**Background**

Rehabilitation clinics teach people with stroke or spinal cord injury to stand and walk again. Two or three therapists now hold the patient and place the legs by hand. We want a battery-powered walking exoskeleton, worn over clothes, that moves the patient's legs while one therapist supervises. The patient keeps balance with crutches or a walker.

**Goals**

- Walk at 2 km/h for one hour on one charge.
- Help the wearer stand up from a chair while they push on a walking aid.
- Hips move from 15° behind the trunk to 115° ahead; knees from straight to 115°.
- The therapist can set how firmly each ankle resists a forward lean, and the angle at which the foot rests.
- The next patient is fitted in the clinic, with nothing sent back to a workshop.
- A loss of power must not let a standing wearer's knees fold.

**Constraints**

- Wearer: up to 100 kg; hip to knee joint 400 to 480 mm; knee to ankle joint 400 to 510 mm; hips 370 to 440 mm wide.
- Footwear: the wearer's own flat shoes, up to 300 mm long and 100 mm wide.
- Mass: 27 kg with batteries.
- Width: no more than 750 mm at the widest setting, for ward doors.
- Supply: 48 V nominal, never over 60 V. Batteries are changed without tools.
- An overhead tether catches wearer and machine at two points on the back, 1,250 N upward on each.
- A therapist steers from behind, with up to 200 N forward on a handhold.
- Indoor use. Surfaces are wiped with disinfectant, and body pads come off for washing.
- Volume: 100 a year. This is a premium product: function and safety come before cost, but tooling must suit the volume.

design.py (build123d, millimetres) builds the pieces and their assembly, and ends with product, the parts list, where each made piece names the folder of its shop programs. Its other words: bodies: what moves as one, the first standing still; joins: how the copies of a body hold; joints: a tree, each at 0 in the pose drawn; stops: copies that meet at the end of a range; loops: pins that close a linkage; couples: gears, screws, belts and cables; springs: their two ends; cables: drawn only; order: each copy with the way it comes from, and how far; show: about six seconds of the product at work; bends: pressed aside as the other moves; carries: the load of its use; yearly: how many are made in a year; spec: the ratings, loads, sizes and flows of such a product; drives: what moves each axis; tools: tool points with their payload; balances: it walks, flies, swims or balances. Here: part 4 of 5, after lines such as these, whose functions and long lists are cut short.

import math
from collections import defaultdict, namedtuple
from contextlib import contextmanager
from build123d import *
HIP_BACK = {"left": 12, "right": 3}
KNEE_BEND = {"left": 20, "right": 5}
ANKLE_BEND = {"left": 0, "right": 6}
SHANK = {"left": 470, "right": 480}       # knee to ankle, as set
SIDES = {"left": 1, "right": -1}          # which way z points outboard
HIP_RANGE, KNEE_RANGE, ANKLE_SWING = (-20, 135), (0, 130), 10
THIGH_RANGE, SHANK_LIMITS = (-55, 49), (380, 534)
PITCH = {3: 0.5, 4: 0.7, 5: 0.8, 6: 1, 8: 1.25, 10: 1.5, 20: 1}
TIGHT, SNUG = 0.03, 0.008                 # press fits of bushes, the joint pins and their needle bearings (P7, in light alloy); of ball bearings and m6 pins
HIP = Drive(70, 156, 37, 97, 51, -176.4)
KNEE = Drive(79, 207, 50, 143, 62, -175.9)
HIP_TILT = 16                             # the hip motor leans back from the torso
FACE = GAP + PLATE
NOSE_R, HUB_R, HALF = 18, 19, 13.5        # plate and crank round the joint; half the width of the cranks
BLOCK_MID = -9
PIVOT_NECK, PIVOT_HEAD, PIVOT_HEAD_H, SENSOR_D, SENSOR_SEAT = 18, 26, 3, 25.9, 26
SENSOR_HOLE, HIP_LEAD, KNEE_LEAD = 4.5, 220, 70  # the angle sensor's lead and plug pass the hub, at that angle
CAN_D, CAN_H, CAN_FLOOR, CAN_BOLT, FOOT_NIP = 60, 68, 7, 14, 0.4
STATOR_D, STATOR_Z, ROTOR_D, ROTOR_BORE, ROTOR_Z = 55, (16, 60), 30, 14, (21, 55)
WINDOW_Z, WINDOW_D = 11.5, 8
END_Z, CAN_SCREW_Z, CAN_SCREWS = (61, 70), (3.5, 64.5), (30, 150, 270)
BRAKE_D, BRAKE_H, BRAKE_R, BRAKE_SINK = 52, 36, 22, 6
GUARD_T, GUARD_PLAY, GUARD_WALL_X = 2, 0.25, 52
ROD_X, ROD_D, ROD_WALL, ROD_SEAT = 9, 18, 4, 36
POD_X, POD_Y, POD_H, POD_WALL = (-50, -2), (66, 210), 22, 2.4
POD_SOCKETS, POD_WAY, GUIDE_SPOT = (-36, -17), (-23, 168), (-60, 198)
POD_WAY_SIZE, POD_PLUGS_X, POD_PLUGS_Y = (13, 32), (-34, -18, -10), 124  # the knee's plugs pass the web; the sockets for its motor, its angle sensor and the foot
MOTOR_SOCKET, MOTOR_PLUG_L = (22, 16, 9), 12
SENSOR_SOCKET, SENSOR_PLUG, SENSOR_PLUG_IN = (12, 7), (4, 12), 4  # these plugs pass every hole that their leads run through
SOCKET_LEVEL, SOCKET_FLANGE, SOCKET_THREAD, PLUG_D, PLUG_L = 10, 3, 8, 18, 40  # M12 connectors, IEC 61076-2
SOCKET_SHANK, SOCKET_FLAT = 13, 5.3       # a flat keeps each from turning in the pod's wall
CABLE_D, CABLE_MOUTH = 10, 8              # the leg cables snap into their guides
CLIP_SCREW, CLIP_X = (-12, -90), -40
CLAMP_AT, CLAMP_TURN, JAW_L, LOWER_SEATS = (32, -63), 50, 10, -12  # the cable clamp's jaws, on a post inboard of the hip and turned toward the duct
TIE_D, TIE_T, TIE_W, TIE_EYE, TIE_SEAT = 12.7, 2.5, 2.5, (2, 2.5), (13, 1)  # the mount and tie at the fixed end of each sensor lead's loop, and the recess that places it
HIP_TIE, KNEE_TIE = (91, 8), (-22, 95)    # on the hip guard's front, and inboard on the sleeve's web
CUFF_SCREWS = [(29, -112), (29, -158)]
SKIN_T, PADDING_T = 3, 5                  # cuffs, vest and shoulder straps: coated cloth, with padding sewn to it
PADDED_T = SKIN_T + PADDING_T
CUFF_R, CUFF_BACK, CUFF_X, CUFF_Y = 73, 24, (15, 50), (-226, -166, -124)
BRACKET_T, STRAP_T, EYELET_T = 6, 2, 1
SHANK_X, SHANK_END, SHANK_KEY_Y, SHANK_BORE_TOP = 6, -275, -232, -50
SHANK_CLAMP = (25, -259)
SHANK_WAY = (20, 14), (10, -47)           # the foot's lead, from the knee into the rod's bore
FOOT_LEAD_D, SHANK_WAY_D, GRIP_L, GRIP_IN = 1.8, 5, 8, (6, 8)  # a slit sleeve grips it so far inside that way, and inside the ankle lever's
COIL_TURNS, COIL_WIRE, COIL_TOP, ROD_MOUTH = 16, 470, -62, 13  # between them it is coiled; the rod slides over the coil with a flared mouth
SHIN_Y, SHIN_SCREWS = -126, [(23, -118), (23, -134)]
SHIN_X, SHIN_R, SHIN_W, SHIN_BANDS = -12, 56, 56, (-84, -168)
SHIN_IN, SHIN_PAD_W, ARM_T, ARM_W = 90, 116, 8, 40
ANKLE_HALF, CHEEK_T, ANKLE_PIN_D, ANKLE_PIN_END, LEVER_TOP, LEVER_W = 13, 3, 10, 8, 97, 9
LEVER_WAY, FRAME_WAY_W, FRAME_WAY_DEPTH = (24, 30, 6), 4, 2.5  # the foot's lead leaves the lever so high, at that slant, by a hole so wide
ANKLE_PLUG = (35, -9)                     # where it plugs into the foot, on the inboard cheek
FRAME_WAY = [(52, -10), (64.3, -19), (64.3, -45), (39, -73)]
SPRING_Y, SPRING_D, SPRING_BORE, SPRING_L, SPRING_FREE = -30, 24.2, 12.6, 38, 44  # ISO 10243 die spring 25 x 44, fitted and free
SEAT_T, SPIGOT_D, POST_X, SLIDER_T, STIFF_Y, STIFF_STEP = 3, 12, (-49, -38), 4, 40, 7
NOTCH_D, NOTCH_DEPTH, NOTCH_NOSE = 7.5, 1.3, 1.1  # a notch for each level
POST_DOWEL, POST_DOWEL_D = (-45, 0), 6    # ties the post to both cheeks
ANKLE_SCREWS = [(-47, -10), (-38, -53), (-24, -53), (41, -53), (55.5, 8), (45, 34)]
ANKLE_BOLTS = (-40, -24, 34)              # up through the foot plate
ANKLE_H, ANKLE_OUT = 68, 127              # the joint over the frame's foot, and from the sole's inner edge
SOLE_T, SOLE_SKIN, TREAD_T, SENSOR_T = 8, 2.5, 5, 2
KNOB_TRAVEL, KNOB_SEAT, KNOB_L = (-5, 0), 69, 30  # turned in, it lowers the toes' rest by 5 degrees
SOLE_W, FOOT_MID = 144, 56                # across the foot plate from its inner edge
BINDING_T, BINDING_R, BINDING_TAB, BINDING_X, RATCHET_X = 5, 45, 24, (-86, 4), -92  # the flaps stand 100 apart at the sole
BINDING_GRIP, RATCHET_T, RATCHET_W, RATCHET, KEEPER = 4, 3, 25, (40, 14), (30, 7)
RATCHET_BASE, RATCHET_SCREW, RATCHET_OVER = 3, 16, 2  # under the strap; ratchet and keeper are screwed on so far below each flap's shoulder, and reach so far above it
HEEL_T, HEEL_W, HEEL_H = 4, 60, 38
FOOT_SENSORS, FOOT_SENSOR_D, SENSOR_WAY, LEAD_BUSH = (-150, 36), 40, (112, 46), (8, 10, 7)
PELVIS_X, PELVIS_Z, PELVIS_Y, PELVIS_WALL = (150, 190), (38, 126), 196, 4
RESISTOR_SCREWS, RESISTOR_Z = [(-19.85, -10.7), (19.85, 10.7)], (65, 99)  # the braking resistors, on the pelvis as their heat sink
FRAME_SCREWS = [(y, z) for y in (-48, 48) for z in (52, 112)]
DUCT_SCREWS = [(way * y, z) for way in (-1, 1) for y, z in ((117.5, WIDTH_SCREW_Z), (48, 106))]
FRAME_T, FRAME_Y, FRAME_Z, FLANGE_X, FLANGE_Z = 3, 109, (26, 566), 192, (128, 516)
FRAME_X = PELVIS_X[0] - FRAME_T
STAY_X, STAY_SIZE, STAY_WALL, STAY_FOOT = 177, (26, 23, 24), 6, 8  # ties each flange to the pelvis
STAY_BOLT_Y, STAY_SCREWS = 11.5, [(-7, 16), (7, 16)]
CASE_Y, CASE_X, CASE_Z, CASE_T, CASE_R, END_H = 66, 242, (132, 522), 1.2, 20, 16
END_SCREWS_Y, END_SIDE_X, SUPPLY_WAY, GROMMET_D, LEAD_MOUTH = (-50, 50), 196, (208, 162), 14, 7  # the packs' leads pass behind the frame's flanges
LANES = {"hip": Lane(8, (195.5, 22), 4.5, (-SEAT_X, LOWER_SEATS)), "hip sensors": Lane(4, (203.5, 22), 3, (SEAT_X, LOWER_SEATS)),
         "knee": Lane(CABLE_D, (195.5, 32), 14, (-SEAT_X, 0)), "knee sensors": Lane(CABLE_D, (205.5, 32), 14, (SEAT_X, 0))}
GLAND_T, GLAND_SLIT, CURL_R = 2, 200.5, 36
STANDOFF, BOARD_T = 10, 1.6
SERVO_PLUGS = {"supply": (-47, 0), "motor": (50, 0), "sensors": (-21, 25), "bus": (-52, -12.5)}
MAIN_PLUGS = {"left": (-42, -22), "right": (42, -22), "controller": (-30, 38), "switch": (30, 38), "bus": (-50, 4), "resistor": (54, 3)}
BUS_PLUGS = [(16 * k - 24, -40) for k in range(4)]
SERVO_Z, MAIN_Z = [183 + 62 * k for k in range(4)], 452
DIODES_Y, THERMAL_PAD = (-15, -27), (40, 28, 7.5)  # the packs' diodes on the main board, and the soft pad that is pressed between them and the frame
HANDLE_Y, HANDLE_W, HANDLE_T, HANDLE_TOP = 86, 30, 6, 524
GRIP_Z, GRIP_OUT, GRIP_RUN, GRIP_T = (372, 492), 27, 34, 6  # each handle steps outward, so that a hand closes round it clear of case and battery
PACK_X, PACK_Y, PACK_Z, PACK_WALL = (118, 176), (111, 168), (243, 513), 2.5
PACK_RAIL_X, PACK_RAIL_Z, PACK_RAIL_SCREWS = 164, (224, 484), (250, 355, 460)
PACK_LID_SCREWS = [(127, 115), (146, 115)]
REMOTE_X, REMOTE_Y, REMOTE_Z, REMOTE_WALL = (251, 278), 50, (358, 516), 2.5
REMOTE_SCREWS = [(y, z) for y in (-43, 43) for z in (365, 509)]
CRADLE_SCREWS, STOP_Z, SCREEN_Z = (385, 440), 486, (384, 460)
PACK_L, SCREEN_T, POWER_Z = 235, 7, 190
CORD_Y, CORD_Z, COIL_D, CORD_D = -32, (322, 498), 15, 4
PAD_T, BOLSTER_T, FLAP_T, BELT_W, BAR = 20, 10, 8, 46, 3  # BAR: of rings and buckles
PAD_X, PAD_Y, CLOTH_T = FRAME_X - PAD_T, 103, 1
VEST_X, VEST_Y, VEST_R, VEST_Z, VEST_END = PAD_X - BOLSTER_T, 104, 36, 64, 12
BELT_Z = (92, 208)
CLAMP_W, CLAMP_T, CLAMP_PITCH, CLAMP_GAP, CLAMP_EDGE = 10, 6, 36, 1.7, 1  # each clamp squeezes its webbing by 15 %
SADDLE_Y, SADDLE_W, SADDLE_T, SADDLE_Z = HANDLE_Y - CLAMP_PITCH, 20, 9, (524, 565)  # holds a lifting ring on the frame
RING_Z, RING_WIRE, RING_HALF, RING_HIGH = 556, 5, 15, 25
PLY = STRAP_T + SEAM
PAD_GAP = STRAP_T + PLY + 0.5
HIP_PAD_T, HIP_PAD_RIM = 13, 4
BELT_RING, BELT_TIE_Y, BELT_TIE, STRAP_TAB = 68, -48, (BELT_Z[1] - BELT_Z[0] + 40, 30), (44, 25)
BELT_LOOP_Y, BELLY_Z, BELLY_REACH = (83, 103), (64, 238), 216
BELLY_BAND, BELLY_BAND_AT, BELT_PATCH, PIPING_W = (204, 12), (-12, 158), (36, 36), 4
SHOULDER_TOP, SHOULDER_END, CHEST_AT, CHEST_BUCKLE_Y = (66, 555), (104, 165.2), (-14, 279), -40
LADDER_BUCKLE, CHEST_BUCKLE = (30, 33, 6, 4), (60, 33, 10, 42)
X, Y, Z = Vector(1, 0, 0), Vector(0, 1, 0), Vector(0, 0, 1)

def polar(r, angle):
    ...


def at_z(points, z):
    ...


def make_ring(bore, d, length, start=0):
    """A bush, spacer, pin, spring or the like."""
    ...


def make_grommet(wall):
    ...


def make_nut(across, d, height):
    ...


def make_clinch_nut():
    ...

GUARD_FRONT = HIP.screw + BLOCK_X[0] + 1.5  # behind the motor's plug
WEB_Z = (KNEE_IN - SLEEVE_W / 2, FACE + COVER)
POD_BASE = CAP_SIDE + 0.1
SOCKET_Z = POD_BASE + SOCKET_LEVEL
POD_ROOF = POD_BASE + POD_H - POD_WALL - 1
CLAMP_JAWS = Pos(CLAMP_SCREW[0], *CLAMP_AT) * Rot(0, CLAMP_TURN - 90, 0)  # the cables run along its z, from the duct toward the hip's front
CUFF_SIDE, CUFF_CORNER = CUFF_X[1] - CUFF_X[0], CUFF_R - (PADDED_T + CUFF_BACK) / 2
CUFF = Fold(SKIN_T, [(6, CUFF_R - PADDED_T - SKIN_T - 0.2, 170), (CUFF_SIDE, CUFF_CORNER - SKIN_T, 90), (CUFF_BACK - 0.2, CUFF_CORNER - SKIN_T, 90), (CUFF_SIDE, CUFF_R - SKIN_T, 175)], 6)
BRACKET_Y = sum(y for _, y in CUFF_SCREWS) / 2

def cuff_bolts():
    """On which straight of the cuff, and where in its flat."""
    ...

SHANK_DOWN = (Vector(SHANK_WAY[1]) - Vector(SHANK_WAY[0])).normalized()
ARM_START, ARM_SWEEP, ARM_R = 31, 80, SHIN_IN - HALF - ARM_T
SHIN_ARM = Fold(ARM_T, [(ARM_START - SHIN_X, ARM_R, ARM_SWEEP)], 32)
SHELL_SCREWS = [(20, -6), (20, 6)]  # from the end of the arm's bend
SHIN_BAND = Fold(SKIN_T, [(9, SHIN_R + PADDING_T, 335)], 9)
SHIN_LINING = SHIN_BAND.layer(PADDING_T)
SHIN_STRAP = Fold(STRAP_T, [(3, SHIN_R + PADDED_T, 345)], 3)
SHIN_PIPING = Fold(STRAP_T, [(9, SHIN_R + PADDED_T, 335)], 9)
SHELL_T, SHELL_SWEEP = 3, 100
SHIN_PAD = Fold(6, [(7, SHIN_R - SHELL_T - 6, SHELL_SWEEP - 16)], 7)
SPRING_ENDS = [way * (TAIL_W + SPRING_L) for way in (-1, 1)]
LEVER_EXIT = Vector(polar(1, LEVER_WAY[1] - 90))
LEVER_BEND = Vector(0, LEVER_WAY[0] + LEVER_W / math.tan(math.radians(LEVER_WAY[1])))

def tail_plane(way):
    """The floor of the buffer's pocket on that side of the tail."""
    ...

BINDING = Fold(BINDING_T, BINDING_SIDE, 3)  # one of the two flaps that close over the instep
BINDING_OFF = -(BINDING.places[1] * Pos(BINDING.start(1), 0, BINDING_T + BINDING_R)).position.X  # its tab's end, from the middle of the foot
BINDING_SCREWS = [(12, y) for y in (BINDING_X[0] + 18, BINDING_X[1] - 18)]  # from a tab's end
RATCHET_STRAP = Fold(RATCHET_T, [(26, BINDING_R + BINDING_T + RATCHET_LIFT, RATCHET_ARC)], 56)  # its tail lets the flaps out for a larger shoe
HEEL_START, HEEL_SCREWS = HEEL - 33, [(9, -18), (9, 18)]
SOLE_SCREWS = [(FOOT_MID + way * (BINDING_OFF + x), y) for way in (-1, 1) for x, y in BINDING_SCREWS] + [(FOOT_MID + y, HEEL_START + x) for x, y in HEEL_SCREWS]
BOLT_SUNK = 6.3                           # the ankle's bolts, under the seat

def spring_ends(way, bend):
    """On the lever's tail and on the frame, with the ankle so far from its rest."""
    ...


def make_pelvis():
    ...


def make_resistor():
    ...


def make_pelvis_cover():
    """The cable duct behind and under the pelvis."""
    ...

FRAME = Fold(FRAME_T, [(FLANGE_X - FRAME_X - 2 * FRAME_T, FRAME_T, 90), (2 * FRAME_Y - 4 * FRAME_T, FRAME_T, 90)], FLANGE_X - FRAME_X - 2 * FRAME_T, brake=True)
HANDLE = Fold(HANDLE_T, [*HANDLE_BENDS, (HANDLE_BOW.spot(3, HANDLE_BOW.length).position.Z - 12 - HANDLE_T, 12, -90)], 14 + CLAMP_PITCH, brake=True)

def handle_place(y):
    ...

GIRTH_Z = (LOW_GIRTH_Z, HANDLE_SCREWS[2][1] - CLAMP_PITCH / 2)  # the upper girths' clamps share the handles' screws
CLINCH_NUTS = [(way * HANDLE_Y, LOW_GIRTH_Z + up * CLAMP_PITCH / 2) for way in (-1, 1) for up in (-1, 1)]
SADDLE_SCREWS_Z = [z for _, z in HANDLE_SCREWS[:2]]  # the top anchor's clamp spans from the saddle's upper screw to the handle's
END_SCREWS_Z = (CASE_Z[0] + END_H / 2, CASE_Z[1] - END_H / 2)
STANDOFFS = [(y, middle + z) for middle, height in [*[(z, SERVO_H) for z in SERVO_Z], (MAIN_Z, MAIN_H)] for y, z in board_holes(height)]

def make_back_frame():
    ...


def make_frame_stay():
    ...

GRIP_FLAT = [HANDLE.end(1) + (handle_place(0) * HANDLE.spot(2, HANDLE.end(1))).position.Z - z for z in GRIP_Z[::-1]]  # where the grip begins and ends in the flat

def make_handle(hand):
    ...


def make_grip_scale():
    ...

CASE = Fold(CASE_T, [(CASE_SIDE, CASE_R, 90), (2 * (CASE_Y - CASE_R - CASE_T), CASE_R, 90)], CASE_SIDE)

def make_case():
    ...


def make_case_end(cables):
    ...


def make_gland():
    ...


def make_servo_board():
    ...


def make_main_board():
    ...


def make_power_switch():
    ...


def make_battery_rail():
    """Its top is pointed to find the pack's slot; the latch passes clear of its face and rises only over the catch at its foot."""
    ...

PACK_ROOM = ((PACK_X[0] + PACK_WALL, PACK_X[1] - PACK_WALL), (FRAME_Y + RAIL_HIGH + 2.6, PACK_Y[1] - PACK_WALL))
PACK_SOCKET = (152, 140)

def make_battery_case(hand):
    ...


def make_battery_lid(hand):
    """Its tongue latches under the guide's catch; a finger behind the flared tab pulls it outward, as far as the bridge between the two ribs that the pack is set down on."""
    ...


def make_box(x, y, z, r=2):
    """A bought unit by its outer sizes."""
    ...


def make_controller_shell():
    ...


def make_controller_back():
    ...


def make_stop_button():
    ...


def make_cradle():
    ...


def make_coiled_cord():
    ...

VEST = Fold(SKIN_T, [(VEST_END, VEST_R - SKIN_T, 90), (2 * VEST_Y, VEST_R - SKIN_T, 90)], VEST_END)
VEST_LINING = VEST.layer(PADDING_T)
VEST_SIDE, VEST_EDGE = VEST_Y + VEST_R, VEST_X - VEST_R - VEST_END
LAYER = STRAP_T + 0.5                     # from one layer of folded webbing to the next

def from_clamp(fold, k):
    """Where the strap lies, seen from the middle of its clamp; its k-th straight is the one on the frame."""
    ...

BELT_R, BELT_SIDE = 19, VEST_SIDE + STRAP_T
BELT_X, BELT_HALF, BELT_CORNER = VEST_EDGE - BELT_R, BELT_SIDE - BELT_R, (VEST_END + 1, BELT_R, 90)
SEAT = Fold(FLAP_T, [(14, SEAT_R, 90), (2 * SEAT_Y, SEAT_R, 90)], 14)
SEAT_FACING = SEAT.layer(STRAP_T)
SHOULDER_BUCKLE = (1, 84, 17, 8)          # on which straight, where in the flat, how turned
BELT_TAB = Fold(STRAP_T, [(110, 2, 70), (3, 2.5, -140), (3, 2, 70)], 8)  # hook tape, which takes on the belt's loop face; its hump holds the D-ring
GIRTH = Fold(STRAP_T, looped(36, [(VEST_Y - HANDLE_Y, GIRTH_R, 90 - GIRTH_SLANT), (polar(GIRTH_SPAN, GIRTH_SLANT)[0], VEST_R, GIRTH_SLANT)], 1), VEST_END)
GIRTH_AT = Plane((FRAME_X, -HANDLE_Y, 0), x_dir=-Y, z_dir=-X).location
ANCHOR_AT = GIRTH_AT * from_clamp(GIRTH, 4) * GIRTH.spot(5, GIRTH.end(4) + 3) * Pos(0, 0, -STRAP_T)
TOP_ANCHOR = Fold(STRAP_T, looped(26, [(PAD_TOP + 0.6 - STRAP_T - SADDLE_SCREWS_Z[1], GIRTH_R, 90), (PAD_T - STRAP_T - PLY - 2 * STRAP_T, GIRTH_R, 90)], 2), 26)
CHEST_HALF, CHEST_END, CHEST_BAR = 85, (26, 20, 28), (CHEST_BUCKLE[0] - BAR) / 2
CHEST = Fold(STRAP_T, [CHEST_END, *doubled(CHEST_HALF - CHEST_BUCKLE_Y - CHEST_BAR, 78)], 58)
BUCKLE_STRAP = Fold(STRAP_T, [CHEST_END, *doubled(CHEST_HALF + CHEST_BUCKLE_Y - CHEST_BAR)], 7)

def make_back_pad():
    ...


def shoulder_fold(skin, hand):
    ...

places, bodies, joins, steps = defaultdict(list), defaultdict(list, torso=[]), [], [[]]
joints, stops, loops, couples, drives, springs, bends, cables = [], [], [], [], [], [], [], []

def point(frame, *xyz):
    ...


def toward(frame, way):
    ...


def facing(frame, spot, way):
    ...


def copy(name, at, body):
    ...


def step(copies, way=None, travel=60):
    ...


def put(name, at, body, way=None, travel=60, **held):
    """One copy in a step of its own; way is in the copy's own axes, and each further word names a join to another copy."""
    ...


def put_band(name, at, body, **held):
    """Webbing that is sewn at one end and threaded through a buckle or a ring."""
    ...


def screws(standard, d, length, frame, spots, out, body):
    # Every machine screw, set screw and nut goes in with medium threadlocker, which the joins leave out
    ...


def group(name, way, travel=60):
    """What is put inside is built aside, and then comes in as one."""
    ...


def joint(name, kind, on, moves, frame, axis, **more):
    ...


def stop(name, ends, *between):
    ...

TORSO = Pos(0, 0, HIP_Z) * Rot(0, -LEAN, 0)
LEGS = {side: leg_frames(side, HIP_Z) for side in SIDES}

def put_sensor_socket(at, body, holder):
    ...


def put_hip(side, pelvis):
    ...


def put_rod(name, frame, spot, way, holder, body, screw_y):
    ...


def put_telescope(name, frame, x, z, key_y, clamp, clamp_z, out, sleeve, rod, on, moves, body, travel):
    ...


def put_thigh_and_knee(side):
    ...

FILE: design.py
def put_cheek(leg, way, body):
    cheek = put(f"{'Left' if way < 0 else 'Right'} ankle cheek", leg.foot * Pos(0, 0, way * (ANKLE_HALF + CHEEK_T)) * Rot(90 + 90 * way, 0, 0), body, -Z, 15)
    screws("ISO10642", 3, 10, leg.box, at_z(ANKLE_SCREWS, way * (ANKLE_HALF + CHEEK_T)), Z * way, body)
    return cheek


def put_binding(sole, out, body):
    """Two flaps, each clamped to the plate by two eyelets; the ladder strap is screwed to the inner one and runs through the ratchet on the outer one."""

    def screw_on(name, shoulder, length):
        put(name, shoulder * Rot(180, 0, 0), body, Z, 10)
        put("Binding eyelet", shoulder * Pos(-RATCHET_SCREW, 0, BINDING_GRIP), body, Z, 8)
        screws("ISO7380", 4, length, shoulder, [(-RATCHET_SCREW, 0, BINDING_GRIP + EYELET_T)], Z, body)

    for way in (1, -1):
        at = sole * Plane((FOOT_MID + way * BINDING_OFF, 0, SOLE_T), x_dir=X * way, z_dir=Z).location
        name, shoulder = f"Foot binding {'A' if way * out > 0 else 'B'}", at * BINDING.spot(1, BINDING.start(1), way * out * RATCHET_X)
        if way > 0:
            with group(f"{body} outer flap", toward(at, Z), 30):
                put(name, at, body)
                screw_on("Ratchet buckle", shoulder, 8)
        else:
            put(name, at, body, X, 30)
        spots = [(x, way * out * y) for x, y in BINDING_SCREWS]
        step([copy("Binding eyelet", at * Pos(*spot, BINDING_GRIP), body) for spot in spots], toward(sole, Z), 8)
        screws("ISO7380", 4, 12, at, at_z(spots, BINDING_GRIP + EYELET_T), Z, body)
    put_band("Ratchet strap", shoulder * Pos(-RATCHET_STRAP.start(0), 0, -RATCHET_T), body)
    screw_on("Strap keeper", shoulder, 12)

def put_foot(side, link):
    out, leg, Side = SIDES[side], LEGS[side], side.title()
    low, foot, slider, knob, outward = f"{side} lower shank", f"{side} foot", f"{side} stiffness slider", f"{side} ankle knob", Z * SIDES[side]
    ankle, box, sole, bend, turning = leg.ankle, leg.box, leg.sole, ANKLE_BEND[side], f"{side} stiffness ring"
    ends = [[box * end for end in spring_ends(way, bend)] for way in (-1, 1)]
    with group(f"{side} foot", toward(ankle, -Y), 130):
        plate = put(f"{Side} foot plate", sole, foot)
        frame = put("Ankle frame", box, foot, Y, 30)
        screws("ISO10642", 6, 16, leg.foot, [(x, -ANKLE_H - BOLT_SUNK, 0) for x in ANKLE_BOLTS], -Y, foot)
        cheek = put_cheek(leg, -out, foot)
        put("Post dowel", facing(box, (*POST_DOWEL, -out * (ANKLE_HALF + CHEEK_T)), outward), foot, Z, 35, press=frame)
        at = box * Plane((POST_X[1], STIFF_Y, 0), x_dir=Z, z_dir=X).location
        block = put("Stiffness slider", at, slider, Z, 15)
        pad = put("Pressed stiffness pad" if bend else "Stiffness pad", at * Pos(0, 0, SLIDER_T), slider, Z, 10, glue=block)
        stud = put("Stiffness stud", at * Pos(0, 0, SLIDER_T + 2), slider, -Z, 30, glue=block)
        thumb = put("Stiffness ring", box * Pos(POST_X[0], STIFF_Y) * Rot(0, 0, 180), turning, X, 15)
        # Both springs go in at their free length, with the seat against the rear wall; the knob then winds on their preload, and the pin slides into the balanced lever
        with group(f"{side} ankle lever", toward(ankle, outward), 30):
            lever = put("Ankle lever", ankle, low)
            put("Ankle bush", ankle, low, Z, 30, press=lever)
            put("Spring spigot", facing(ankle, (-10, SPRING_Y, 0), X), low, Z, 20, glue=lever)
            buffers = [put("Ankle buffer", ankle * tail_plane(way).location, low, Z, 10, glue=lever) for way in (-1, 1)]
            rod = put_rod("Shank rod", ankle, (0, LEVER_TOP - ROD_SEAT, 0), 1, lever, low, LEVER_TOP - ROD_SEAT / 2)
            front = put("Eased ankle spring" if bend else "Ankle spring", ends[0][1], foot, Z, 12)
            rear = put("Pressed ankle spring" if bend else "Ankle spring", ends[1][1], foot, Z, 12)
            seat = put("Spring seat", facing(box, (SPRING_ENDS[1] + SEAT_T, SPRING_Y, 0), -X), knob, -Z, 12)
        put("Spring stud", facing(box, (SPRING_ENDS[0] - 8, SPRING_Y, 0), X), foot, -Z, 20, glue=frame)
        bolt = put("Ankle knob", facing(box, (SPRING_ENDS[1] + KNOB_L, SPRING_Y, 0), X), knob, Z, 40)
        limit = put("Seat stop", box * Plane((SPRING_ENDS[1] + SEAT_T, SPRING_Y, 0), x_dir=-outward, z_dir=X).location, foot, -X, 30, glue=frame)
        put("Ankle pin", facing(box, (0, 0, 0), outward), foot, Z, 40, glue=cheek)
        put_sensor_socket(box * Plane((*ANKLE_PLUG, -out * ANKLE_HALF), x_dir=X, z_dir=outward).location, foot, cheek)
        put("Heel stop", sole * Plane((FOOT_MID, out * HEEL_START, SOLE_T), x_dir=Y * out, z_dir=Z).location, foot, Z, 20)
        screws("ISO7380", 4, 10, sole, [(x, out * y, SOLE_T + HEEL_T) for x, y in SOLE_SCREWS[4:]], Z, foot)
        put_binding(sole, out, foot)
        put("Lead grommet", sole * Pos(SENSOR_WAY[0], out * SENSOR_WAY[1]), foot, -Z, 10, glue=plate)
        for y in FOOT_SENSORS:
            put("Foot sensor", sole * Pos(FOOT_MID, out * y, -SENSOR_T), foot, -Z, 10, glue=plate)
        under = lambda top, bottom: sole * (Pos(0, 0, -bottom) if out > 0 else Pos(0, 0, -top) * Rot(180, 0, 0))
        midsole = put("Midsole", under(0, SENSOR_T), foot, Z * -out, 10, glue=plate)
        put("Tread", under(SENSOR_T, TREAD_T), foot, Z * -out, 10, glue=midsole)
    put("Shank lead grip", facing(leg.shank, Vector(SHANK_WAY[0]) + SHANK_DOWN * GRIP_IN[0], SHANK_DOWN), f"{side} shank", -Z, 16, glue=link)
    put("Ankle lead grip", facing(ankle, LEVER_BEND + LEVER_EXIT * GRIP_IN[1], LEVER_EXIT), low, Z, 16, glue=lever)
    put_cheek(leg, out, foot)  # last, once the lead that hangs from the shank has dropped through rod and lever and is plugged in
    put_telescope(f"{side} shank length", leg.shank, SHANK_X, 0, SHANK_KEY_Y, SHANK_CLAMP, 7, 1, link, rod, f"{side} shank", low, f"{side} shank", [v - SHANK[side] for v in SHANK_LIMITS])
    swing = [way * ANKLE_SWING - bend for way in (-1, 1)]
    joint(f"{side} ankle", "hinge", low, foot, ankle, -Z, range=swing, after={f"{side} hip": 45})
    stop(f"{side} ankle", swing, lever, frame)
    for spring, (tail, seated), body in zip((front, rear), ends, (foot, knob)):
        springs.append({"copy": spring, "from": [low, point(tail, 0, 0, 0)], "to": [body, point(seated, 0, 0, 0)]})
    joint(f"{side} rest angle", "screw", foot, knob, ends[1][1], Z, range=[v * 360 / PITCH[8] for v in KNOB_TRAVEL], pitch=PITCH[8], holds_by=[bolt, frame])
    stop(f"{side} rest angle", [KNOB_TRAVEL[0] * 360 / PITCH[8]], bolt, frame)
    stop(f"{side} rest angle", [KNOB_TRAVEL[1] * 360 / PITCH[8]], seat, limit)
    joint(f"{side} stiffness", "slide", foot, slider, at, Y, range=[0, 3 * STIFF_STEP], holds_by=[thumb, frame], after={turning: NOTCH_NOSE * 360 / PITCH[5]})
    stop(f"{side} stiffness", (0, 3 * STIFF_STEP), stud, frame)
    joint(turning, "screw", slider, turning, at, -Z, range=[0, 12 * 360 / PITCH[5]], pitch=PITCH[5], comes_out=True, holds_by=[thumb, frame])
    stop(turning, [0], thumb, frame)
    bends.extend([[pad, lever], *[[buffer, frame] for buffer in buffers]])


def put_cuffs(side):
    out, leg, Side = SIDES[side], LEGS[side], side.title()
    thigh, shank, housing, inward = f"{side} thigh", f"{side} shank", f"{side} hip housing", Z * -SIDES[side]
    inside = lambda frame, x, y, z, way: frame * Plane((x, y, -out * z), x_dir=way, z_dir=inward).location
    flat = lambda frame, z, t: frame * Pos(0, 0, -z - t if out > 0 else z)
    plate = next(c for c in bodies[housing] if c.startswith("Hip plate"))
    base = put("Hip pad base", flat(leg.hip, FACE, PADDING_T), housing, inward, 10, glue=plate)  # hook-and-loop tape, as on every pad that comes off for washing
    foam = put("Hip pad", flat(leg.hip, FACE + PADDING_T, HIP_PAD_T - CLOTH_T), housing, inward, 10, glue=base)
    put(f"{Side} hip pad cover", inside(leg.hip, 0, 0, FACE + PADDING_T, X), housing, Z, 20, glue=foam)

    put("Cuff bracket", inside(leg.thigh, CUFF_X[0], BRACKET_Y, HALF, X), thigh, Z, 15)
    screws("ISO10642", 5, 12, leg.thigh, at_z(CUFF_SCREWS, -out * (HALF + BRACKET_T)), inward, thigh)
    side_at = inside(leg.thigh, CUFF_X[1], 0, HALF + BRACKET_T, -X)
    at = side_at * Pos(-CUFF.end(2), 0) * CUFF.places[3].inverse()
    with group(f"{side} thigh cuff", toward(leg.thigh, -X + inward * 0.9), 8):
        cuff = put(f"{Side} thigh cuff", at, thigh)
        lining = copy(f"{Side} cuff lining", at * Pos(0, 0, SKIN_T), thigh)
        step([lining], toward(leg.thigh, Y), 120)
        joins.append([lining, cuff, "sew"])
        front = side_at * Pos(CUFF_SIDE, out * (CUFF_Y[0] + CUFF_Y[1]) / 2) * CUFF.turn(CUFF_R - SKIN_T, 30) * Pos(-3, 0, -STRAP_T)
        strap = copy("Cuff strap", front, thigh)
        step([strap], toward(leg.thigh, -Y), 70)
        joins.append([strap, cuff, "sew"])  # hook tape, sewn to the cuff's outer end; it crosses that end and takes on the loop face beyond, as the shin straps do
        for way in (-1, 1):
            put_band("Cuff piping", front * Pos(0, way * (CUFF_Y[1] - CUFF_Y[0] - PIPING_W) / 2), thigh, sew=cuff)
    for k, x, y in cuff_bolts():
        spot = at * CUFF.spot(k, x, out * y) * Pos(0, 0, STRAP_T)
        put("Webbing eyelet", spot, thigh, Z, 10)
        screws("ISO7380", 5, 8, spot, [(0, 0, EYELET_T)], Z, thigh)
    put("Thigh pad", flat(leg.thigh, HALF + BRACKET_T + PADDED_T, PADDING_T), thigh, inward, 10, sew=lining)

    at = inside(leg.shank, ARM_START, SHIN_Y, HALF, -X)
    put("Shin arm", at, shank, Z, 15)
    screws("ISO10642", 5, 16, leg.shank, at_z(SHIN_SCREWS, -out * (HALF + ARM_T)), inward, shank)
    end = at * SHIN_ARM.spot(1, SHIN_ARM.end(0))
    shin = end * Plane((0, 0, ARM_T + ARM_R), x_dir=-Z, z_dir=-Y).location
    round_shin = lambda fold, r, z, start: shin * Pos(0, 0, z) * Rot(0, 0, start) * Plane((r, -fold.start(0), 0), x_dir=Y, z_dir=-X).location
    with group(f"{side} shin cuff", toward(end, Z), 12):
        shell = put("Shin shell", shin, shank)
        for x, z in SHELL_SCREWS:
            put("Insert", facing(shin, (ARM_R, x, z), X), shank, Z, 12, press=shell)  # melted in, knurled
        put("Shin pad", round_shin(SHIN_PAD, SHIN_R - SHELL_T, 0, 8 - SHELL_SWEEP / 2), shank, Z, 20, glue=shell)
        for z in (y - SHIN_Y for y in SHIN_BANDS):
            under, r = shell, SHIN_R
            for name, fold, start, how in (("Shin lining", SHIN_LINING, 192.5, "glue"), ("Shin band", SHIN_BAND, 192.5, "sew"), ("Shin strap", SHIN_STRAP, 130, "sew")):
                r += fold.t
                band, under = under, put(name, round_shin(fold, r, z, start), shank, Y * math.copysign(1, -z), 60, **{how: under})
            for way in (-1, 1):
                put_band("Shin piping", round_shin(SHIN_PIPING, r, z + way * (SHIN_W - PIPING_W) / 2, 192.5), shank, sew=band)
    screws("ISO7380", 4, 16, shin, [(ARM_R + ARM_T, x, z) for x, z in SHELL_SCREWS], X, shank)


ON_BACK = lambda x, y=0, z=0: TORSO * Plane((x, y, z), x_dir=Y, z_dir=X).location  # flat x to the right, y up, z to the rear
BOARD_X = FRAME_X + STANDOFF


def put_backpack():
    with group("backpack", toward(TORSO, -X), 30):
        frame = put("Back frame", ON_BACK(FRAME_X, -FRAME.length / 2) * FRAME.places[1].inverse(), "torso")
        posts = [copy("Standoff", ON_BACK(FRAME_X, y, z), "torso") for y, z in STANDOFFS]
        step(posts, toward(TORSO, -X), 15)
        joins.extend([post, frame, "press"] for post in posts)
        for y, z in CLINCH_NUTS:
            put("Clinch nut", ON_BACK(PELVIS_X[0], y, z), "torso", Z, 10, press=frame)
        for way in (-1, 1):
            stay = TORSO * Plane((STAY_X, way * FRAME_Y, PELVIS_Z[1]), x_dir=X * way, z_dir=Z).location
            put("Frame stay", stay, "torso", Y, 15)
            screws("ISO7380", 5, 8, stay, [(x, -FRAME_T, z) for x, z in STAY_SCREWS], -Y, "torso")
            put("Battery rail", TORSO * Plane((PACK_RAIL_X, way * FRAME_Y, PACK_RAIL_Z[0]), x_dir=X * -way, z_dir=Y * way).location, "torso", Z, 15)
            screws("ISO7380", 3, 8, TORSO, [(PACK_RAIL_X, way * (FRAME_Y - FRAME_T), z) for z in PACK_RAIL_SCREWS], Y * -way, "torso")
        for z in SERVO_Z:
            put("Servo board", ON_BACK(BOARD_X, 0, z), "torso", Z, 20)
        put("Thermal pad", ON_BACK(FRAME_X + FRAME_T, 0, MAIN_Z + sum(DIODES_Y) / 2), "torso", Z, 20, glue=frame)
        put("Main board", ON_BACK(BOARD_X, 0, MAIN_Z), "torso", Z, 20)
        screws("ISO7380", 3, 6, TORSO, [(BOARD_X + BOARD_T, y, z) for y, z in STANDOFFS], X, "torso")
        with group("lower case end", toward(TORSO, X), 20):
            floor = put("Lower case end", TORSO * Pos(0, 0, CASE_Z[0]), "torso")
            put("Cable gland", TORSO * Pos(0, 0, CASE_Z[0] + 3), "torso", Z, 20, glue=floor)
        put("Upper case end", TORSO * Pos(0, 0, CASE_Z[1]) * Rot(180, 0, 0), "torso", X, 20)
        screws("TAPPING", 2.9, 13, TORSO, [(FRAME_X, y, z) for y in END_SCREWS_Y for z in END_SCREWS_Z], -X, "torso")
        with group("case", toward(TORSO, X), 100):
            case = put("Case", TORSO * Plane((CASE_X, CASE.length / 2, 0), x_dir=-Y, z_dir=-X).location * CASE.places[1].inverse(), "torso")
            cradle = put("Cradle", TORSO, "torso", X, 15)
            screws("TAPPING", 2.9, 9.5, TORSO, [(CASE_X - CASE_T, 0, z) for z in CRADLE_SCREWS], -X, "torso")
            for way in (-1, 1):
                put("Case grommet", facing(TORSO, (SUPPLY_WAY[0], way * CASE_Y, SUPPLY_WAY[1]), Y * -way), "torso", -Z, 12)
            put("Power switch", ON_BACK(CASE_X, 0, POWER_Z), "torso", Z, 30)
            put("Switch nut", facing(TORSO, (CASE_X - CASE_T, 0, POWER_Z), -X), "torso", Z, 25)
        for way in (-1, 1):
            screws("TAPPING", 2.9, 9.5, TORSO, [(END_SIDE_X, way * CASE_Y, z) for z in END_SCREWS_Z], Y * way, "torso")
        for way in (-1, 1):
            handle = put(f"{'Right' if way > 0 else 'Left'} handle", TORSO * handle_place(way * HANDLE_Y), "torso", Z, 60)
            grip = TORSO * handle_place(way * HANDLE_Y) * HANDLE.spot(2, sum(GRIP_FLAT) / 2, -way * GRIP_OUT)
            for face in (Pos(0, 0, HANDLE_T), Rot(180, 0, 0)):
                put("Grip scale", grip * face, "torso", Z, 8, glue=handle)
            put("Lifting ring", ON_BACK(PELVIS_X[0] + RING_WIRE / 2 + 0.1, way * SADDLE_Y, RING_Z), "torso", Z, 10)
            put("Ring saddle", ON_BACK(PELVIS_X[0], way * SADDLE_Y, RING_Z), "torso", Z, 15)
            screws("ISO7380", 5, 10, TORSO, [(FRAME_X, way * SADDLE_Y, SADDLE_SCREWS_Z[0])], -X, "torso")
            screws("ISO7380", 5, 8, TORSO, [(FRAME_X, way * HANDLE_Y, SADDLE_SCREWS_Z[0])], -X, "torso")
    screws("ISO7380", 6, 16, TORSO, [(FRAME_X, y, z) for y, z in FRAME_SCREWS], -X, "torso")
    screws("ISO4762", 6, 16, TORSO, [(STAY_X, way * (FRAME_Y + STAY_BOLT_Y), PELVIS_Z[1] + STAY_FOOT) for way in (-1, 1)], Z, "torso")
    return frame, case, cradle


def put_battery(side, rail):
    way, Side = -SIDES[side], side.title()
    with group(f"{side} battery", toward(TORSO, Z), 280):
        case = put(f"{Side} battery case", TORSO, "torso")
        put("Cell pack", TORSO * Pos(sum(PACK_ROOM[0]) / 2, way * sum(PACK_ROOM[1]) / 2, PACK_Z[1] - PACK_WALL - PACK_L), "torso", -Z, 270, glue=case)
        with group(f"{side} battery lid", toward(TORSO, -Z), 20):
            lid = put(f"{Side} battery lid", TORSO, "torso", snap=rail)
            put("Battery socket", TORSO * Pos(PACK_SOCKET[0], way * PACK_SOCKET[1], PACK_Z[0] - 4), "torso", -Z, 20, glue=lid)
        screws("TAPPING", 2.9, 9.5, TORSO, [(x, way * y, PACK_Z[0]) for x, y in PACK_LID_SCREWS], -Z, "torso")


def put_controller(case, cradle):
    with group("controller", toward(TORSO, Z), 40):
        shell = put("Controller shell", TORSO, "torso", rests=cradle)
        put("Touch screen", ON_BACK(REMOTE_X[1] - REMOTE_WALL - SCREEN_T, 0, sum(SCREEN_Z) / 2), "torso", -Z, 30, glue=shell)
        put("Stop button", ON_BACK(REMOTE_X[1], 0, STOP_Z), "torso", Z, 30)
        put("Button nut", facing(TORSO, (REMOTE_X[1] - REMOTE_WALL, 0, STOP_Z), -X), "torso", Z, 25)
        put("Controller back", TORSO, "torso", -X, 10)
        screws("TAPPING", 2.9, 9.5, TORSO, [(REMOTE_X[0], y, z) for y, z in REMOTE_SCREWS], -X, "torso")
    joins.append([put("Coiled cord", TORSO * Pos(0, CORD_Y), "torso", X, 12, glue=case), shell, "glue"])  # its moulded strain reliefs snap into both walls


def put_from(name, at, way=-X, travel=40, **held):
    """A piece of the harness, which comes from the front unless another way is given."""
    new = copy(name, at, "torso")
    step([new], toward(TORSO, way), travel)
    joins.extend([new, other, how] for how, other in held.items())
    return new


def put_clamped(name, at, fold, k, length):
    """A clamp is slipped through the strap's sewn loop, and screwed to the frame with screws of that length."""
    with group(f"{name.lower()} {len(places[name]) + 1}", toward(TORSO, -X), 40):
        clamp = put("Strap clamp", at * Plane((0, 0, 0), x_dir=Y, z_dir=X).location, "torso")
        strap = copy(name, at * from_clamp(fold, k), "torso")
        steps[-1].append({"put": [strap], "along": clamp})
    screws("ISO7380", 5, length, at, [(0, way * CLAMP_PITCH / 2, CLAMP_T) for way in (-1, 1)], Z, "torso")
    return strap


def put_harness(frame):
    """Belts and shoulder straps carry the trunk: both ends of each go to closed loops of webbing that are clamped to the frame."""
    girths = {(out, z): put_clamped("Girth", TORSO * Pos(0, 0, z) * Rot(90 - 90 * out, 0, 0) * GIRTH_AT, GIRTH, 4, length) for z, length in zip(GIRTH_Z, (12, 16)) for out in SIDES.values()}
    top = lambda out: TORSO * Plane((FRAME_X, -out * (SADDLE_Y + HANDLE_Y) / 2, SADDLE_SCREWS_Z[1]), x_dir=Z, z_dir=-X).location
    tops = {out: put_clamped("Top anchor", top(out), TOP_ANCHOR, 5, 16) for out in SIDES.values()}
    back = ON_BACK(FRAME_X) * Rot(0, 180, 0)
    pad = put_from("Pad cover", back * Pos(0, 0, PAD_GAP), glue=put_from("Back pad", back, glue=frame))  # on hook-and-loop tape, so that it peels off the frame's screws
    around = lambda fold, x: TORSO * Plane((x, fold.length / 2, 0), x_dir=-Y, z_dir=-X).location * fold.places[1].inverse()
    put_from("Seat facing", around(SEAT_FACING, FRAME_X - FLAP_T), glue=put_from("Seat flap", around(SEAT, FRAME_X), glue=frame))
    bolsters = [put_from("Bolster", at, glue=pad) for at in (ON_BACK(VEST_X), ON_BACK(PAD_X) * Rot(0, 180, 0))]
    vest = put_from("Vest", around(VEST, VEST_X))
    joins.extend([vest, other, how] for how, others in (("glue", bolsters), ("sew", girths.values())) for other in others)
    lining = put_from("Vest lining", around(VEST_LINING, VEST_X - SKIN_T), travel=60, sew=vest)
    forward = lambda x, y, z: TORSO * Plane((x, y, z), x_dir=-X, z_dir=Y * -math.copysign(1, y)).location
    for way, under in ((1, SKIN_T + CLOTH_T), (-1, CLOTH_T)):  # the flaps overlap on the belly, under the belts
        flap = put_from("Belly flap", forward(VEST_EDGE + VEST_END + under, way * (VEST_SIDE - PADDED_T), sum(BELLY_Z) / 2), sew=lining)
    band = put_from("Belly band", ON_BACK(BELT_X + STRAP_T, *BELLY_BAND_AT), travel=10, sew=flap)
    tie = put_from("Belt tie", ON_BACK(BELT_X, BELT_TIE_Y, sum(BELT_Z) / 2) * Rot(0, 0, 90), travel=10, sew=band)
    ahead = lambda x, y, z: ON_BACK(x, y, z) * Rot(0, 180, 0)  # flat x to the left, z to the front
    for z, girth_z in zip(BELT_Z, GIRTH_Z):
        start = lambda way: forward(VEST_EDGE + BELT_CORNER[0], way * (BELT_SIDE + STRAP_T), z)
        put_from("Belt loop", ahead(BELT_X - 2 * STRAP_T + BAR / 2, sum(BELT_LOOP_Y) / 2, z))
        put_band("Loop strap", start(1), "torso", sew=girths[-1, girth_z])  # round the loop's bar, and sewn to itself
        belt = put_band("Belt", start(-1), "torso", sew=girths[1, girth_z])  # back through the loop, and on to its own hook tape
        front = ahead(BELT_X - STRAP_T - 3 * LAYER, 0, z)
        put_from("D-ring", front * Pos(BELT_RING, 0), sew=belt)
        hump = (BELT_TAB.spot(3, BELT_TAB.end(2)).position.X + BELT_TAB.start(0)) / 2
        tab = put_from("Belt tab", front * Pos(BELT_RING - hump, 0), sew=belt)
        put_from("Belt patch", front * Pos(BELT_RING - hump + BELT_PATCH[0] / 2 + 2, 0, STRAP_T), sew=tab)
        joins.append([belt, tie, "sew"])
    straps = {}
    for side, out in SIDES.items():
        at, fold = TORSO * Plane((PAD_X - STRAP_T - PLY, -out * SHOULDER_TOP[0], SHOULDER_TOP[1]), x_dir=-Z, z_dir=-X).location, shoulder_fold(False, out)
        padding = put_from(f"{side.title()} shoulder pad", at, sew=tops[out])
        straps[out] = put_from(f"{side.title()} shoulder strap", at * Pos(0, 0, PADDING_T), (-X - Y * out * 0.4).normalized(), sew=padding)
        k, x, y, turn = SHOULDER_BUCKLE
        upper = at * fold.spot(k, x, out * y, top=True) * Pos(0, 0, SKIN_T) * Rot(0, 0, out * turn)
        lower = TORSO * Plane((SHOULDER_END[0] - 6 - STRAP_TAB[0] / 2, -out * SHOULDER_END[1], GIRTH_Z[1]), x_dir=X, z_dir=Y * -out).location
        for spot in (upper, lower):
            tab = put("Strap tab", spot, "torso", Z, 10, sew=straps[out])
            put("Ladder buckle", spot * Pos(6 + (STRAP_TAB[0] - LADDER_BUCKLE[0] + BAR) / 2, 0, STRAP_T), "torso", Z, 10, sew=tab)
        put_band("Strap anchor", TORSO * Pos(0, 0, GIRTH_Z[1]) * Rot(90 - 90 * out, 0, 0) * ANCHOR_AT, "torso", sew=girths[out, GIRTH_Z[1]])
    across = lambda fold, way: TORSO * Plane((CHEST_AT[0], way * CHEST_HALF, CHEST_AT[1]), x_dir=Y * -way, z_dir=X).location * Pos(-fold.end(0), 0) * fold.places[1].inverse()
    put_from("Chest buckle", ahead(CHEST_AT[0] - STRAP_T + BAR / 2, CHEST_BUCKLE_Y, CHEST_AT[1]))
    put_band("Buckle strap", across(BUCKLE_STRAP, -1), "torso", sew=straps[1])
    put_band("Chest strap", across(CHEST, 1), "torso", sew=straps[-1])


def lay_out():
    pelvis = put("Pelvis", TORSO, "torso")
    for z in RESISTOR_Z:
        floor = ON_BACK(PELVIS_X[0] + PELVIS_WALL, 0, z)
        put("Braking resistor", floor, "torso", Z, 40)
        screws("ISO4762", 3, 6, floor, at_z(RESISTOR_SCREWS, 2.5), Z, "torso")
    for side in SIDES:
        put_hip(side, pelvis)
    put("Pelvis cover", TORSO, "torso", X, 70)
    screws("ISO4762", 4, 12, TORSO, [(PELVIS_X[1] + 5, y, z) for y, z in DUCT_SCREWS], X, "torso")
    frame, case, cradle = put_backpack()
    for side in SIDES:
        put_foot(side, put_thigh_and_knee(side))
    for side in SIDES:
        put_cuffs(side)
    for k, side in enumerate(SIDES):
        put_battery(side, f"Battery rail-{k + 1}")
    put_controller(case, cradle)
    put_harness(frame)


lay_out()



FREE = None  # in place of a body: the part of a loop that takes up a joint's travel


def lay(d, radius, *stretches, finish="black rubber"):
    """A cable through corners, each stretch a (body, frame, corners); it rounds each corner with the radius, or as widely as its neighbours allow.
    Where it hangs free, it runs in one curve from the bend before those corners to the bend after them."""
    way = [(body, Vector(point(frame, *corner))) for body, frame, corners in stretches for corner in corners]
    runs = [b - a for (_, a), (_, b) in zip(way, way[1:])]
    turns = [0, *[0 if body is FREE else math.tan(math.radians(a.get_angle(b)) / 2) for (body, _), a, b in zip(way[1:], runs, runs[1:])], 0]
    through = [(way[0][0], way[0][1], runs[0])]
    for k, (body, corner) in enumerate(way[1:-1], 1):
        back = turns[k] and turns[k] * min(radius, runs[k - 1].length / (turns[k - 1] + turns[k]), runs[k].length / (turns[k] + turns[k + 1]))
        through += [] if body is FREE else [(body, corner - runs[k - 1].normalized() * back, runs[k - 1]), (body, corner + runs[k].normalized() * back, runs[k])]
    through.append((way[-1][0], way[-1][1], runs[-1]))
    kept = [b for a, b in zip([None, *through], through) if not a or (a[1] - b[1]).length > 0.5]
    cables.append({"d": d, "finish": finish, "through": [[body, [round(v, 2) for v in at], [round(v, 4) for v in heading.normalized()]] for body, at, heading in kept]})


BOARD_FACE = BOARD_X + BOARD_T


def from_board(plug, middle, x):
    """Straight out of a plug to the lane at x."""
    return [(BOARD_FACE, plug[0], middle + plug[1]), (x, plug[0], middle + plug[1])]

def wire_backpack():
    for side, out in SIDES.items():
        (x, y), (hole_x, hole_z) = PACK_SOCKET, SUPPLY_WAY
        lay(6, 19, ("torso", TORSO, [(x, -out * y, PACK_Z[0] - 4), (x, -out * y, 215), (hole_x, -out * y, hole_z), (hole_x, -out * 42, hole_z), (222, -out * 50, 215), *from_board(MAIN_PLUGS[side], MAIN_Z, 222)[::-1]]))
        for dx, colour in ((-3.6, "red rubber"), (3.6, "black rubber")):
            lay(3, 12, ("torso", TORSO, [(x + dx, -out * y, z) for z in (PACK_Z[1] - PACK_WALL - PACK_L, PACK_Z[0] + 12)]), finish=colour)
    chain = [(MAIN_PLUGS["bus"], MAIN_Z), *[(SERVO_PLUGS["bus"], z) for z in SERVO_Z[::-1]]]
    for upper, lower in zip(chain, chain[1:]):
        lay(3, 12, ("torso", TORSO, [*from_board(*upper, 182), *from_board(*lower, 182)[::-1]]))
    for k, z in enumerate(SERVO_Z):
        lane = 210 - 7 * k
        lay(6, 24, ("torso", TORSO, [*from_board(BUS_PLUGS[k], MAIN_Z, lane), *from_board(SERVO_PLUGS["supply"], z, lane)[::-1]]))
    lay(4, 16, ("torso", TORSO, [(CASE_X - 6, CORD_Y, CORD_Z[0]), (217, CORD_Y, CORD_Z[0]), (230, CORD_Y, 400), *from_board(MAIN_PLUGS["controller"], MAIN_Z, 230)[::-1]]))
    lay(3, 12, ("torso", TORSO, [(CASE_X - 22, 0, POWER_Z), (206, 0, POWER_Z), (208, 0, 225), (230, 4, 260), *from_board(MAIN_PLUGS["switch"], MAIN_Z, 230)[::-1]]))
    slit, tags, (low, high), (plug_y, plug_z) = GLAND_SLIT, PELVIS_X[0] + PELVIS_WALL + 8, RESISTOR_Z, MAIN_PLUGS["resistor"]
    for way in (-1, 1):
        lane = 216 + 1.5 * way
        lay(2.4, 9, ("torso", TORSO, [*from_board((plug_y, plug_z + 2.5 * way), MAIN_Z, lane), (lane, 30, 220), (slit, 1.3 * way, 150), (slit, 1.3 * way, 114), (182, way * 33, high + 2), (tags + 1.2, way * 33, high)]))
        lay(2.4, 9, ("torso", TORSO, [(tags, way * 33, high - 1.2), (tags, way * 33, low + 1.2)]))
    inside, screen = REMOTE_X[1] - 6, REMOTE_X[1] - REMOTE_WALL - SCREEN_T
    for way in (-1, 1):
        lay(1.2, 5, ("torso", TORSO, [(261, way * 8, STOP_Z), (261, way * 16, STOP_Z), (261, way * 16, 452), (screen, way * 16, 452)]))
    lay(2, 7, ("torso", TORSO, [(inside, CORD_Y, CORD_Z[1]), (259, CORD_Y, CORD_Z[1]), (259, CORD_Y, 430), (screen, CORD_Y, 430)]))


def wire_motor(drive, top, housing, start):
    """Phase, encoder and brake leads, from the cap's mouth; the flat ones lie between can and cap."""
    gap, back = -CAN_D / 2 - 1.05, END_Z[1] + (BRAKE_H if drive is KNEE else 0)
    lay(2, 7.5, *start(0), (housing, top, [(-35.5, WINDOW_Z - 1, 0), (-22, WINDOW_Z - 1, 0), (-18, STATOR_Z[0], 0)]))
    lay(1.2, 4.6, *start(3), (housing, top, [(-35.5, 3, 3), (gap, 10, 3), (gap, min(back + 6, 84), 3), *([(-28.2, back + 6, 3)] if drive is KNEE else []), (-22, back + 6, 3)]))
    if drive is KNEE:
        lay(1.2, 4.6, *start(-3), (housing, top, [(-35.5, 3, -3), (gap, 10, -3), (gap, END_Z[1] + 10, -3), (-BRAKE_D / 2 + 0.2, END_Z[1] + 10, -3)]))


def foot_coil(length):
    """Corners of the foot lead's open coil in the shank's bore, at that length of the shank; the wire keeps its length, so the coil thins as it is drawn out."""
    reach, count = COIL_TOP + length - LEVER_TOP + ROD_SEAT, 6 * COIL_TURNS
    r = math.sqrt(COIL_WIRE ** 2 - reach ** 2) / (2 * math.pi * COIL_TURNS) / math.cos(math.radians(30))
    turns = [polar(r * min(1, k / 6, (count - k) / 6), 60 * k) for k in range(count + 1)]
    return [(SHANK_X + x, COIL_TOP - reach * k / count, z) for k, (x, z) in enumerate(turns)]


def wire_leg(side, hip_board, knee_board):
    out, leg = SIDES[side], LEGS[side]
    hip, crank, thigh, knee, shank, low, foot = [f"{side} {body}" for body in ("hip housing", "hip crank", "thigh", "knee housing", "shank", "lower shank", "foot")]
    outboard = lambda *corners: [(x, y, out * z) for x, y, z in corners]
    sideways = lambda *corners: [(x, -out * y, z) for x, y, z in corners]
    radial = lambda angle, *radii: [(*polar(r, angle), 0) for r in radii]
    drive, tied = leg.hip * Rot(0, 0, -HIP_TILT), TIE_T + TIE_EYE[1] / 2
    hip_top, knee_top = drive * Pos(HIP.screw, HIP.top), leg.knee * Rot(0, 180, 0) * Pos(KNEE.screw, KNEE.top)
    plug_end = BLOCK_MID - MOTOR_SOCKET[1] / 2 - MOTOR_PLUG_L

    def width_loop(lane, plug, board, lane_x, beyond):
        """From its board to the hip's clamp. Below the gland it hangs in the duct, curls in to the middle and comes back along the floor; widening the hip draws that loop out."""
        (x, y), level, along = lane.gland, CLAMP_AT[0] + lane.seat[1], lambda z: point(CLAMP_JAWS, *lane.seat, z)
        back = (along(0)[0] - x) / math.cos(math.radians(CLAMP_TURN))
        return [("torso", TORSO, [*from_board(SERVO_PLUGS[plug], board, lane_x), *sideways((x, y, 160), (x, y, CASE_Z[0] + 3))]), (FREE, TORSO, sideways((x, y, 100), (x, lane.curl, level + CURL_R))),
                (hip, TORSO, sideways((x, lane.curl, level))), (hip, leg.hip, outboard(along(back), along(-JAW_L / 2), along(JAW_L / 2), along(beyond)))]

    lay(8, 36, *width_loop(LANES["hip"], "motor", hip_board, 190, 24),
        (hip, leg.hip, outboard((83, 41, -47), (48, 41, -52), (23, 45, -19))), (hip, hip_top, [(-46, -69, 0), (-35, -46, 0), (-35, plug_end, 0)]))
    lay(4, 32, *width_loop(LANES["hip sensors"], "sensors", hip_board, 208, 26),
        (hip, leg.hip, outboard((84, 43, -37), (52, 45, -38), (36, 52, -20))), (hip, hip_top, outboard((-39, -74, -7), (-35, -46, -7), (-35, plug_end, -7))))
    wire_motor(HIP, hip_top, hip, lambda z: [(hip, hip_top, [(-35.5, -1, z)])])
    # The angle sensor's lead bows round the hub from a tie on the guard; it is longest at full extension
    x, (y, z) = GUARD_FRONT - GUARD_T / 2 - tied, HIP_TIE
    lay(2.5, 12, (crank, leg.crank, [*radial(HIP_LEAD, SENSOR_D / 2, 36)]), (FREE, leg.crank, radial(HIP_LEAD - 45, 42)), (FREE, drive, outboard((-10, 52, z))),
        (hip, drive, outboard((x, y - 18, z), (x, y, z), (x, y + 14, z))), (hip, hip_top, outboard((-35, plug_end, z))))

    # The leg cables: a free loop round the front of the hip, from the clamp to the clip, which rises as the hip flexes;
    # below the clip they go with the thigh, slide through the pod's ear, and hang in the loop that a longer thigh draws up
    (gx, gy), level, plug_y = GUIDE_SPOT, SOCKET_Z, POD_Y[0] - SOCKET_FLANGE - PLUG_L
    for k, (name, plug, socket) in enumerate(zip(("knee", "knee sensors"), ("motor", "sensors"), POD_SOCKETS)):
        z, seat, front = POD_BASE + 9 + CABLE_D * k, LANES[name].seat[0], -133 - k
        lay(CABLE_D, 60, *width_loop(LANES[name], plug, knee_board, 206, 30),
            (hip, leg.hip, outboard((66, 61, seat - 37))), (FREE, leg.hip, outboard((10, 61, seat - 30))),
            (FREE, leg.thigh, outboard((CLIP_X - 3, 10, seat - HALF))), (thigh, leg.thigh, outboard((CLIP_X, -32, seat - HALF), (CLIP_X, CLIP_SCREW[1] + 4, seat - HALF), (CLIP_X, CLIP_SCREW[1] - 24, seat - HALF))),
            (thigh, leg.knee, outboard((-42, 284, z - 4), (gx, gy + 42, z), (gx, gy - 28, z), (front, 80, z + 2), (front, 14, z + 2))),
            (FREE, leg.knee, outboard((front + 21, -20, z + 2), (socket - 21, -20, level + 4 * k))), (knee, leg.knee, outboard((socket, plug_y - 11, level), (socket, plug_y, level))))

    (x, y), (motor_x, angle_x, foot_x), motor_z, sensor_z = POD_WAY, POD_PLUGS_X, POD_ROOF - MOTOR_SOCKET[2] / 2, POD_ROOF - SENSOR_SOCKET[1] / 2
    motor_half, sensor_half = MOTOR_SOCKET[1] / 2, SENSOR_SOCKET[0] / 2 - SENSOR_PLUG_IN + SENSOR_PLUG[1]
    pigtail = lambda d, start, bend, *end: lay(d, 4 * d, (knee, leg.knee, outboard((start, POD_Y[0] + SOCKET_SHANK, level), (bend, 96, level), end)))
    pigtail(3, POD_SOCKETS[0], motor_x - 4, motor_x - 4, POD_PLUGS_Y - motor_half, motor_z)
    pigtail(1.8, POD_SOCKETS[1] - 2.5, POD_SOCKETS[1] - 2, motor_x + 8, POD_PLUGS_Y - motor_half, motor_z)
    pigtail(1.8, POD_SOCKETS[1], POD_SOCKETS[1], angle_x, POD_PLUGS_Y - sensor_half, sensor_z)
    pigtail(1.8, POD_SOCKETS[1] + 2.5, foot_x - 2, foot_x, POD_PLUGS_Y - sensor_half, sensor_z)
    through_web = lambda dx, dy, start, half, z: (knee, leg.knee, outboard((start, POD_PLUGS_Y + half, z), (start, 152, z), (x + dx, y + dy, 28), (x + dx, y + dy, 0)))
    wire_motor(KNEE, knee_top, knee, lambda z: [through_web(z, 4, motor_x + z, motor_half + MOTOR_PLUG_L, motor_z), (knee, knee_top, [(-52, -10, z), (-35.5, -10, z)])])

    def knee_loop(way, front, z):
        """From the tie on the sleeve's web it bows forward between the plates, behind the ball nut; bending the knee draws that loop out."""
        through_tie = [(KNEE_TIE[0] + way * TIE_EYE[0] / 2, KNEE_TIE[1] + dy, WEB_Z[0] + TIE_SEAT[1] - tied) for dy in (12, 0, -10)]
        return (knee, leg.knee, outboard(*through_tie, (front, 54, z))), (FREE, leg.knee, outboard((front + 12, 37, z)))

    lay(2, 12, through_web(-2, -2.5, angle_x, sensor_half, sensor_z), *knee_loop(-1, -54, -2), (FREE, leg.shank, radial(KNEE_LEAD, 40)), (shank, leg.shank, radial(KNEE_LEAD, HUB_R + 1, SENSOR_D / 2)))

    (way_x, way_y), (toe, heel), beside = SENSOR_WAY, FOOT_SENSORS, FRAME_WAY_DEPTH / 2 - ANKLE_HALF
    on_sole = lambda *corners: (foot, leg.sole, [(x, out * y, z) for x, y, z in corners])
    # Between its grips in the shank link and the ankle lever the foot's lead is a heat-set coil, which follows the leg's length
    (plug_x, plug_y), plug_z, coil = ANKLE_PLUG, SENSOR_SOCKET[1] / 2 - ANKLE_HALF, foot_coil(SHANK[side])
    down, on_lever = lambda depth: tuple(Vector(SHANK_WAY[0]) + SHANK_DOWN * depth), lambda reach: tuple(LEVER_BEND + LEVER_EXIT * reach)
    lay(FOOT_LEAD_D, 12, through_web(2, -2.5, foot_x, sensor_half, sensor_z), *knee_loop(1, -48, 3), (FREE, leg.shank, [down(-20)]),
        (shank, leg.shank, [down(0), (*SHANK_WAY[1], 0), *coil[:len(coil) // 2]]), (low, leg.shank, coil[len(coil) // 2:]), (low, leg.ankle, [on_lever(0), on_lever(18)]),
        (FREE, leg.ankle, [on_lever(30)]), (FREE, leg.box, outboard((15, plug_y + 20, 2))), (foot, leg.box, outboard((14.5, plug_y + 5, 4), (14.5, plug_y, plug_z), (plug_x - sensor_half, plug_y, plug_z))))
    lay(1.8, 8, (foot, leg.box, outboard((plug_x + sensor_half, plug_y, plug_z), *at_z([*FRAME_WAY[:-1], (44, -67.5)], beside))),
        on_sole((way_x, way_y, -SENSOR_T / 2), (FOOT_MID + FOOT_SENSOR_D / 2, heel + 3.5, -SENSOR_T / 2)))
    lay(1.8, 8, on_sole((FOOT_MID, heel - FOOT_SENSOR_D / 2, -SENSOR_T / 2), (FOOT_MID, toe + FOOT_SENSOR_D / 2, -SENSOR_T / 2)))


wire_backpack()
for k, side in enumerate(SIDES):
    wire_leg(side, SERVO_Z[k], SERVO_Z[k + 2])
def copies(name, piece):
    return [at * piece for at in places[name]]


def thread(male, d, start, end, pitch=None):
    return {"male": male, "d": d, "pitch": pitch or PITCH[d], "from": list(start), "to": list(end)}


SOCKET_THREADS = [thread(True, 12, (0, 0, start), (0, 0, end), 1) for start, end in ((-SOCKET_FLANGE - SOCKET_THREAD, -SOCKET_FLANGE), (SOCKET_SHANK, 0))]


def stance(left_hip, left_knee, right_hip, right_knee, seconds):
    legs = {"left": (left_hip, left_knee), "right": (right_hip, right_knee)}
    return {"move": {f"{side} {name}": angle for side, (hip, knee) in legs.items() for name, angle in (("hip", hip + HIP_BACK[side]), ("knee", knee - KNEE_BEND[side]), ("abduction", 0))}, "seconds": seconds}


if __name__ == "__main__":
    assembly = Compound(children=[
        *copies("Pelvis", make_pelvis()),  # Pelvis
        *copies("Pelvis cover", make_pelvis_cover()),  # Pelvis cover
        *copies("Braking resistor", make_resistor()),  # Braking resistor
        *copies("Back frame", make_back_frame()),  # Back frame
        *copies("Frame stay", make_frame_stay()),  # Frame stay
        *copies("Clinch nut", make_clinch_nut()),  # Clinch nut
        *copies("Left handle", make_handle(1)),  # Left handle
        *copies("Right handle", make_handle(-1)),  # Right handle
        *copies("Grip scale", make_grip_scale()),  # Grip scale
        *copies("Case", make_case()),  # Case
        *copies("Lower case end", make_case_end(True)),  # Lower case end
        *copies("Cable gland", make_gland()),  # Cable gland
        *copies("Upper case end", make_case_end(False)),  # Upper case end
        *copies("Servo board", make_servo_board()),  # Servo board
        *copies("Main board", make_main_board()),  # Main board
        *copies("Thermal pad", make_box(*THERMAL_PAD)),  # Thermal pad
        *copies("Standoff", make_ring(3, 4.2 + TIGHT, STANDOFF)),  # Standoff
        *copies("Power switch", make_power_switch()),  # Power switch
        *copies("Switch nut", make_nut(14, 12, 3)),  # Switch nut
        *copies("Case grommet", make_grommet(CASE_T)),  # Case grommet
        *copies("Battery rail", make_battery_rail()),  # Battery rail
        *copies("Left battery case", make_battery_case(-1)),  # Left battery case
        *copies("Right battery case", make_battery_case(1)),  # Right battery case
        *copies("Left battery lid", make_battery_lid(-1)),  # Left battery lid
        *copies("Right battery lid", make_battery_lid(1)),  # Right battery lid
        *copies("Cell pack", make_box(50, 44, PACK_L, 8)),  # Cell pack
        *copies("Battery socket", make_box(15.8, 8.2, 16, 1)),  # Battery socket
        *copies("Cradle", make_cradle()),  # Cradle
        *copies("Controller shell", make_controller_shell()),  # Controller shell
        *copies("Controller back", make_controller_back()),  # Controller back
        *copies("Touch screen", make_box(76, SCREEN_Z[1] - SCREEN_Z[0], SCREEN_T)),  # Touch screen
        *copies("Stop button", make_stop_button()),  # Stop button
        *copies("Button nut", make_nut(19, 16, 4)),  # Button nut
        *copies("Coiled cord", make_coiled_cord()),  # Coiled cord
        *copies("Back pad", make_back_pad()),  # Back pad
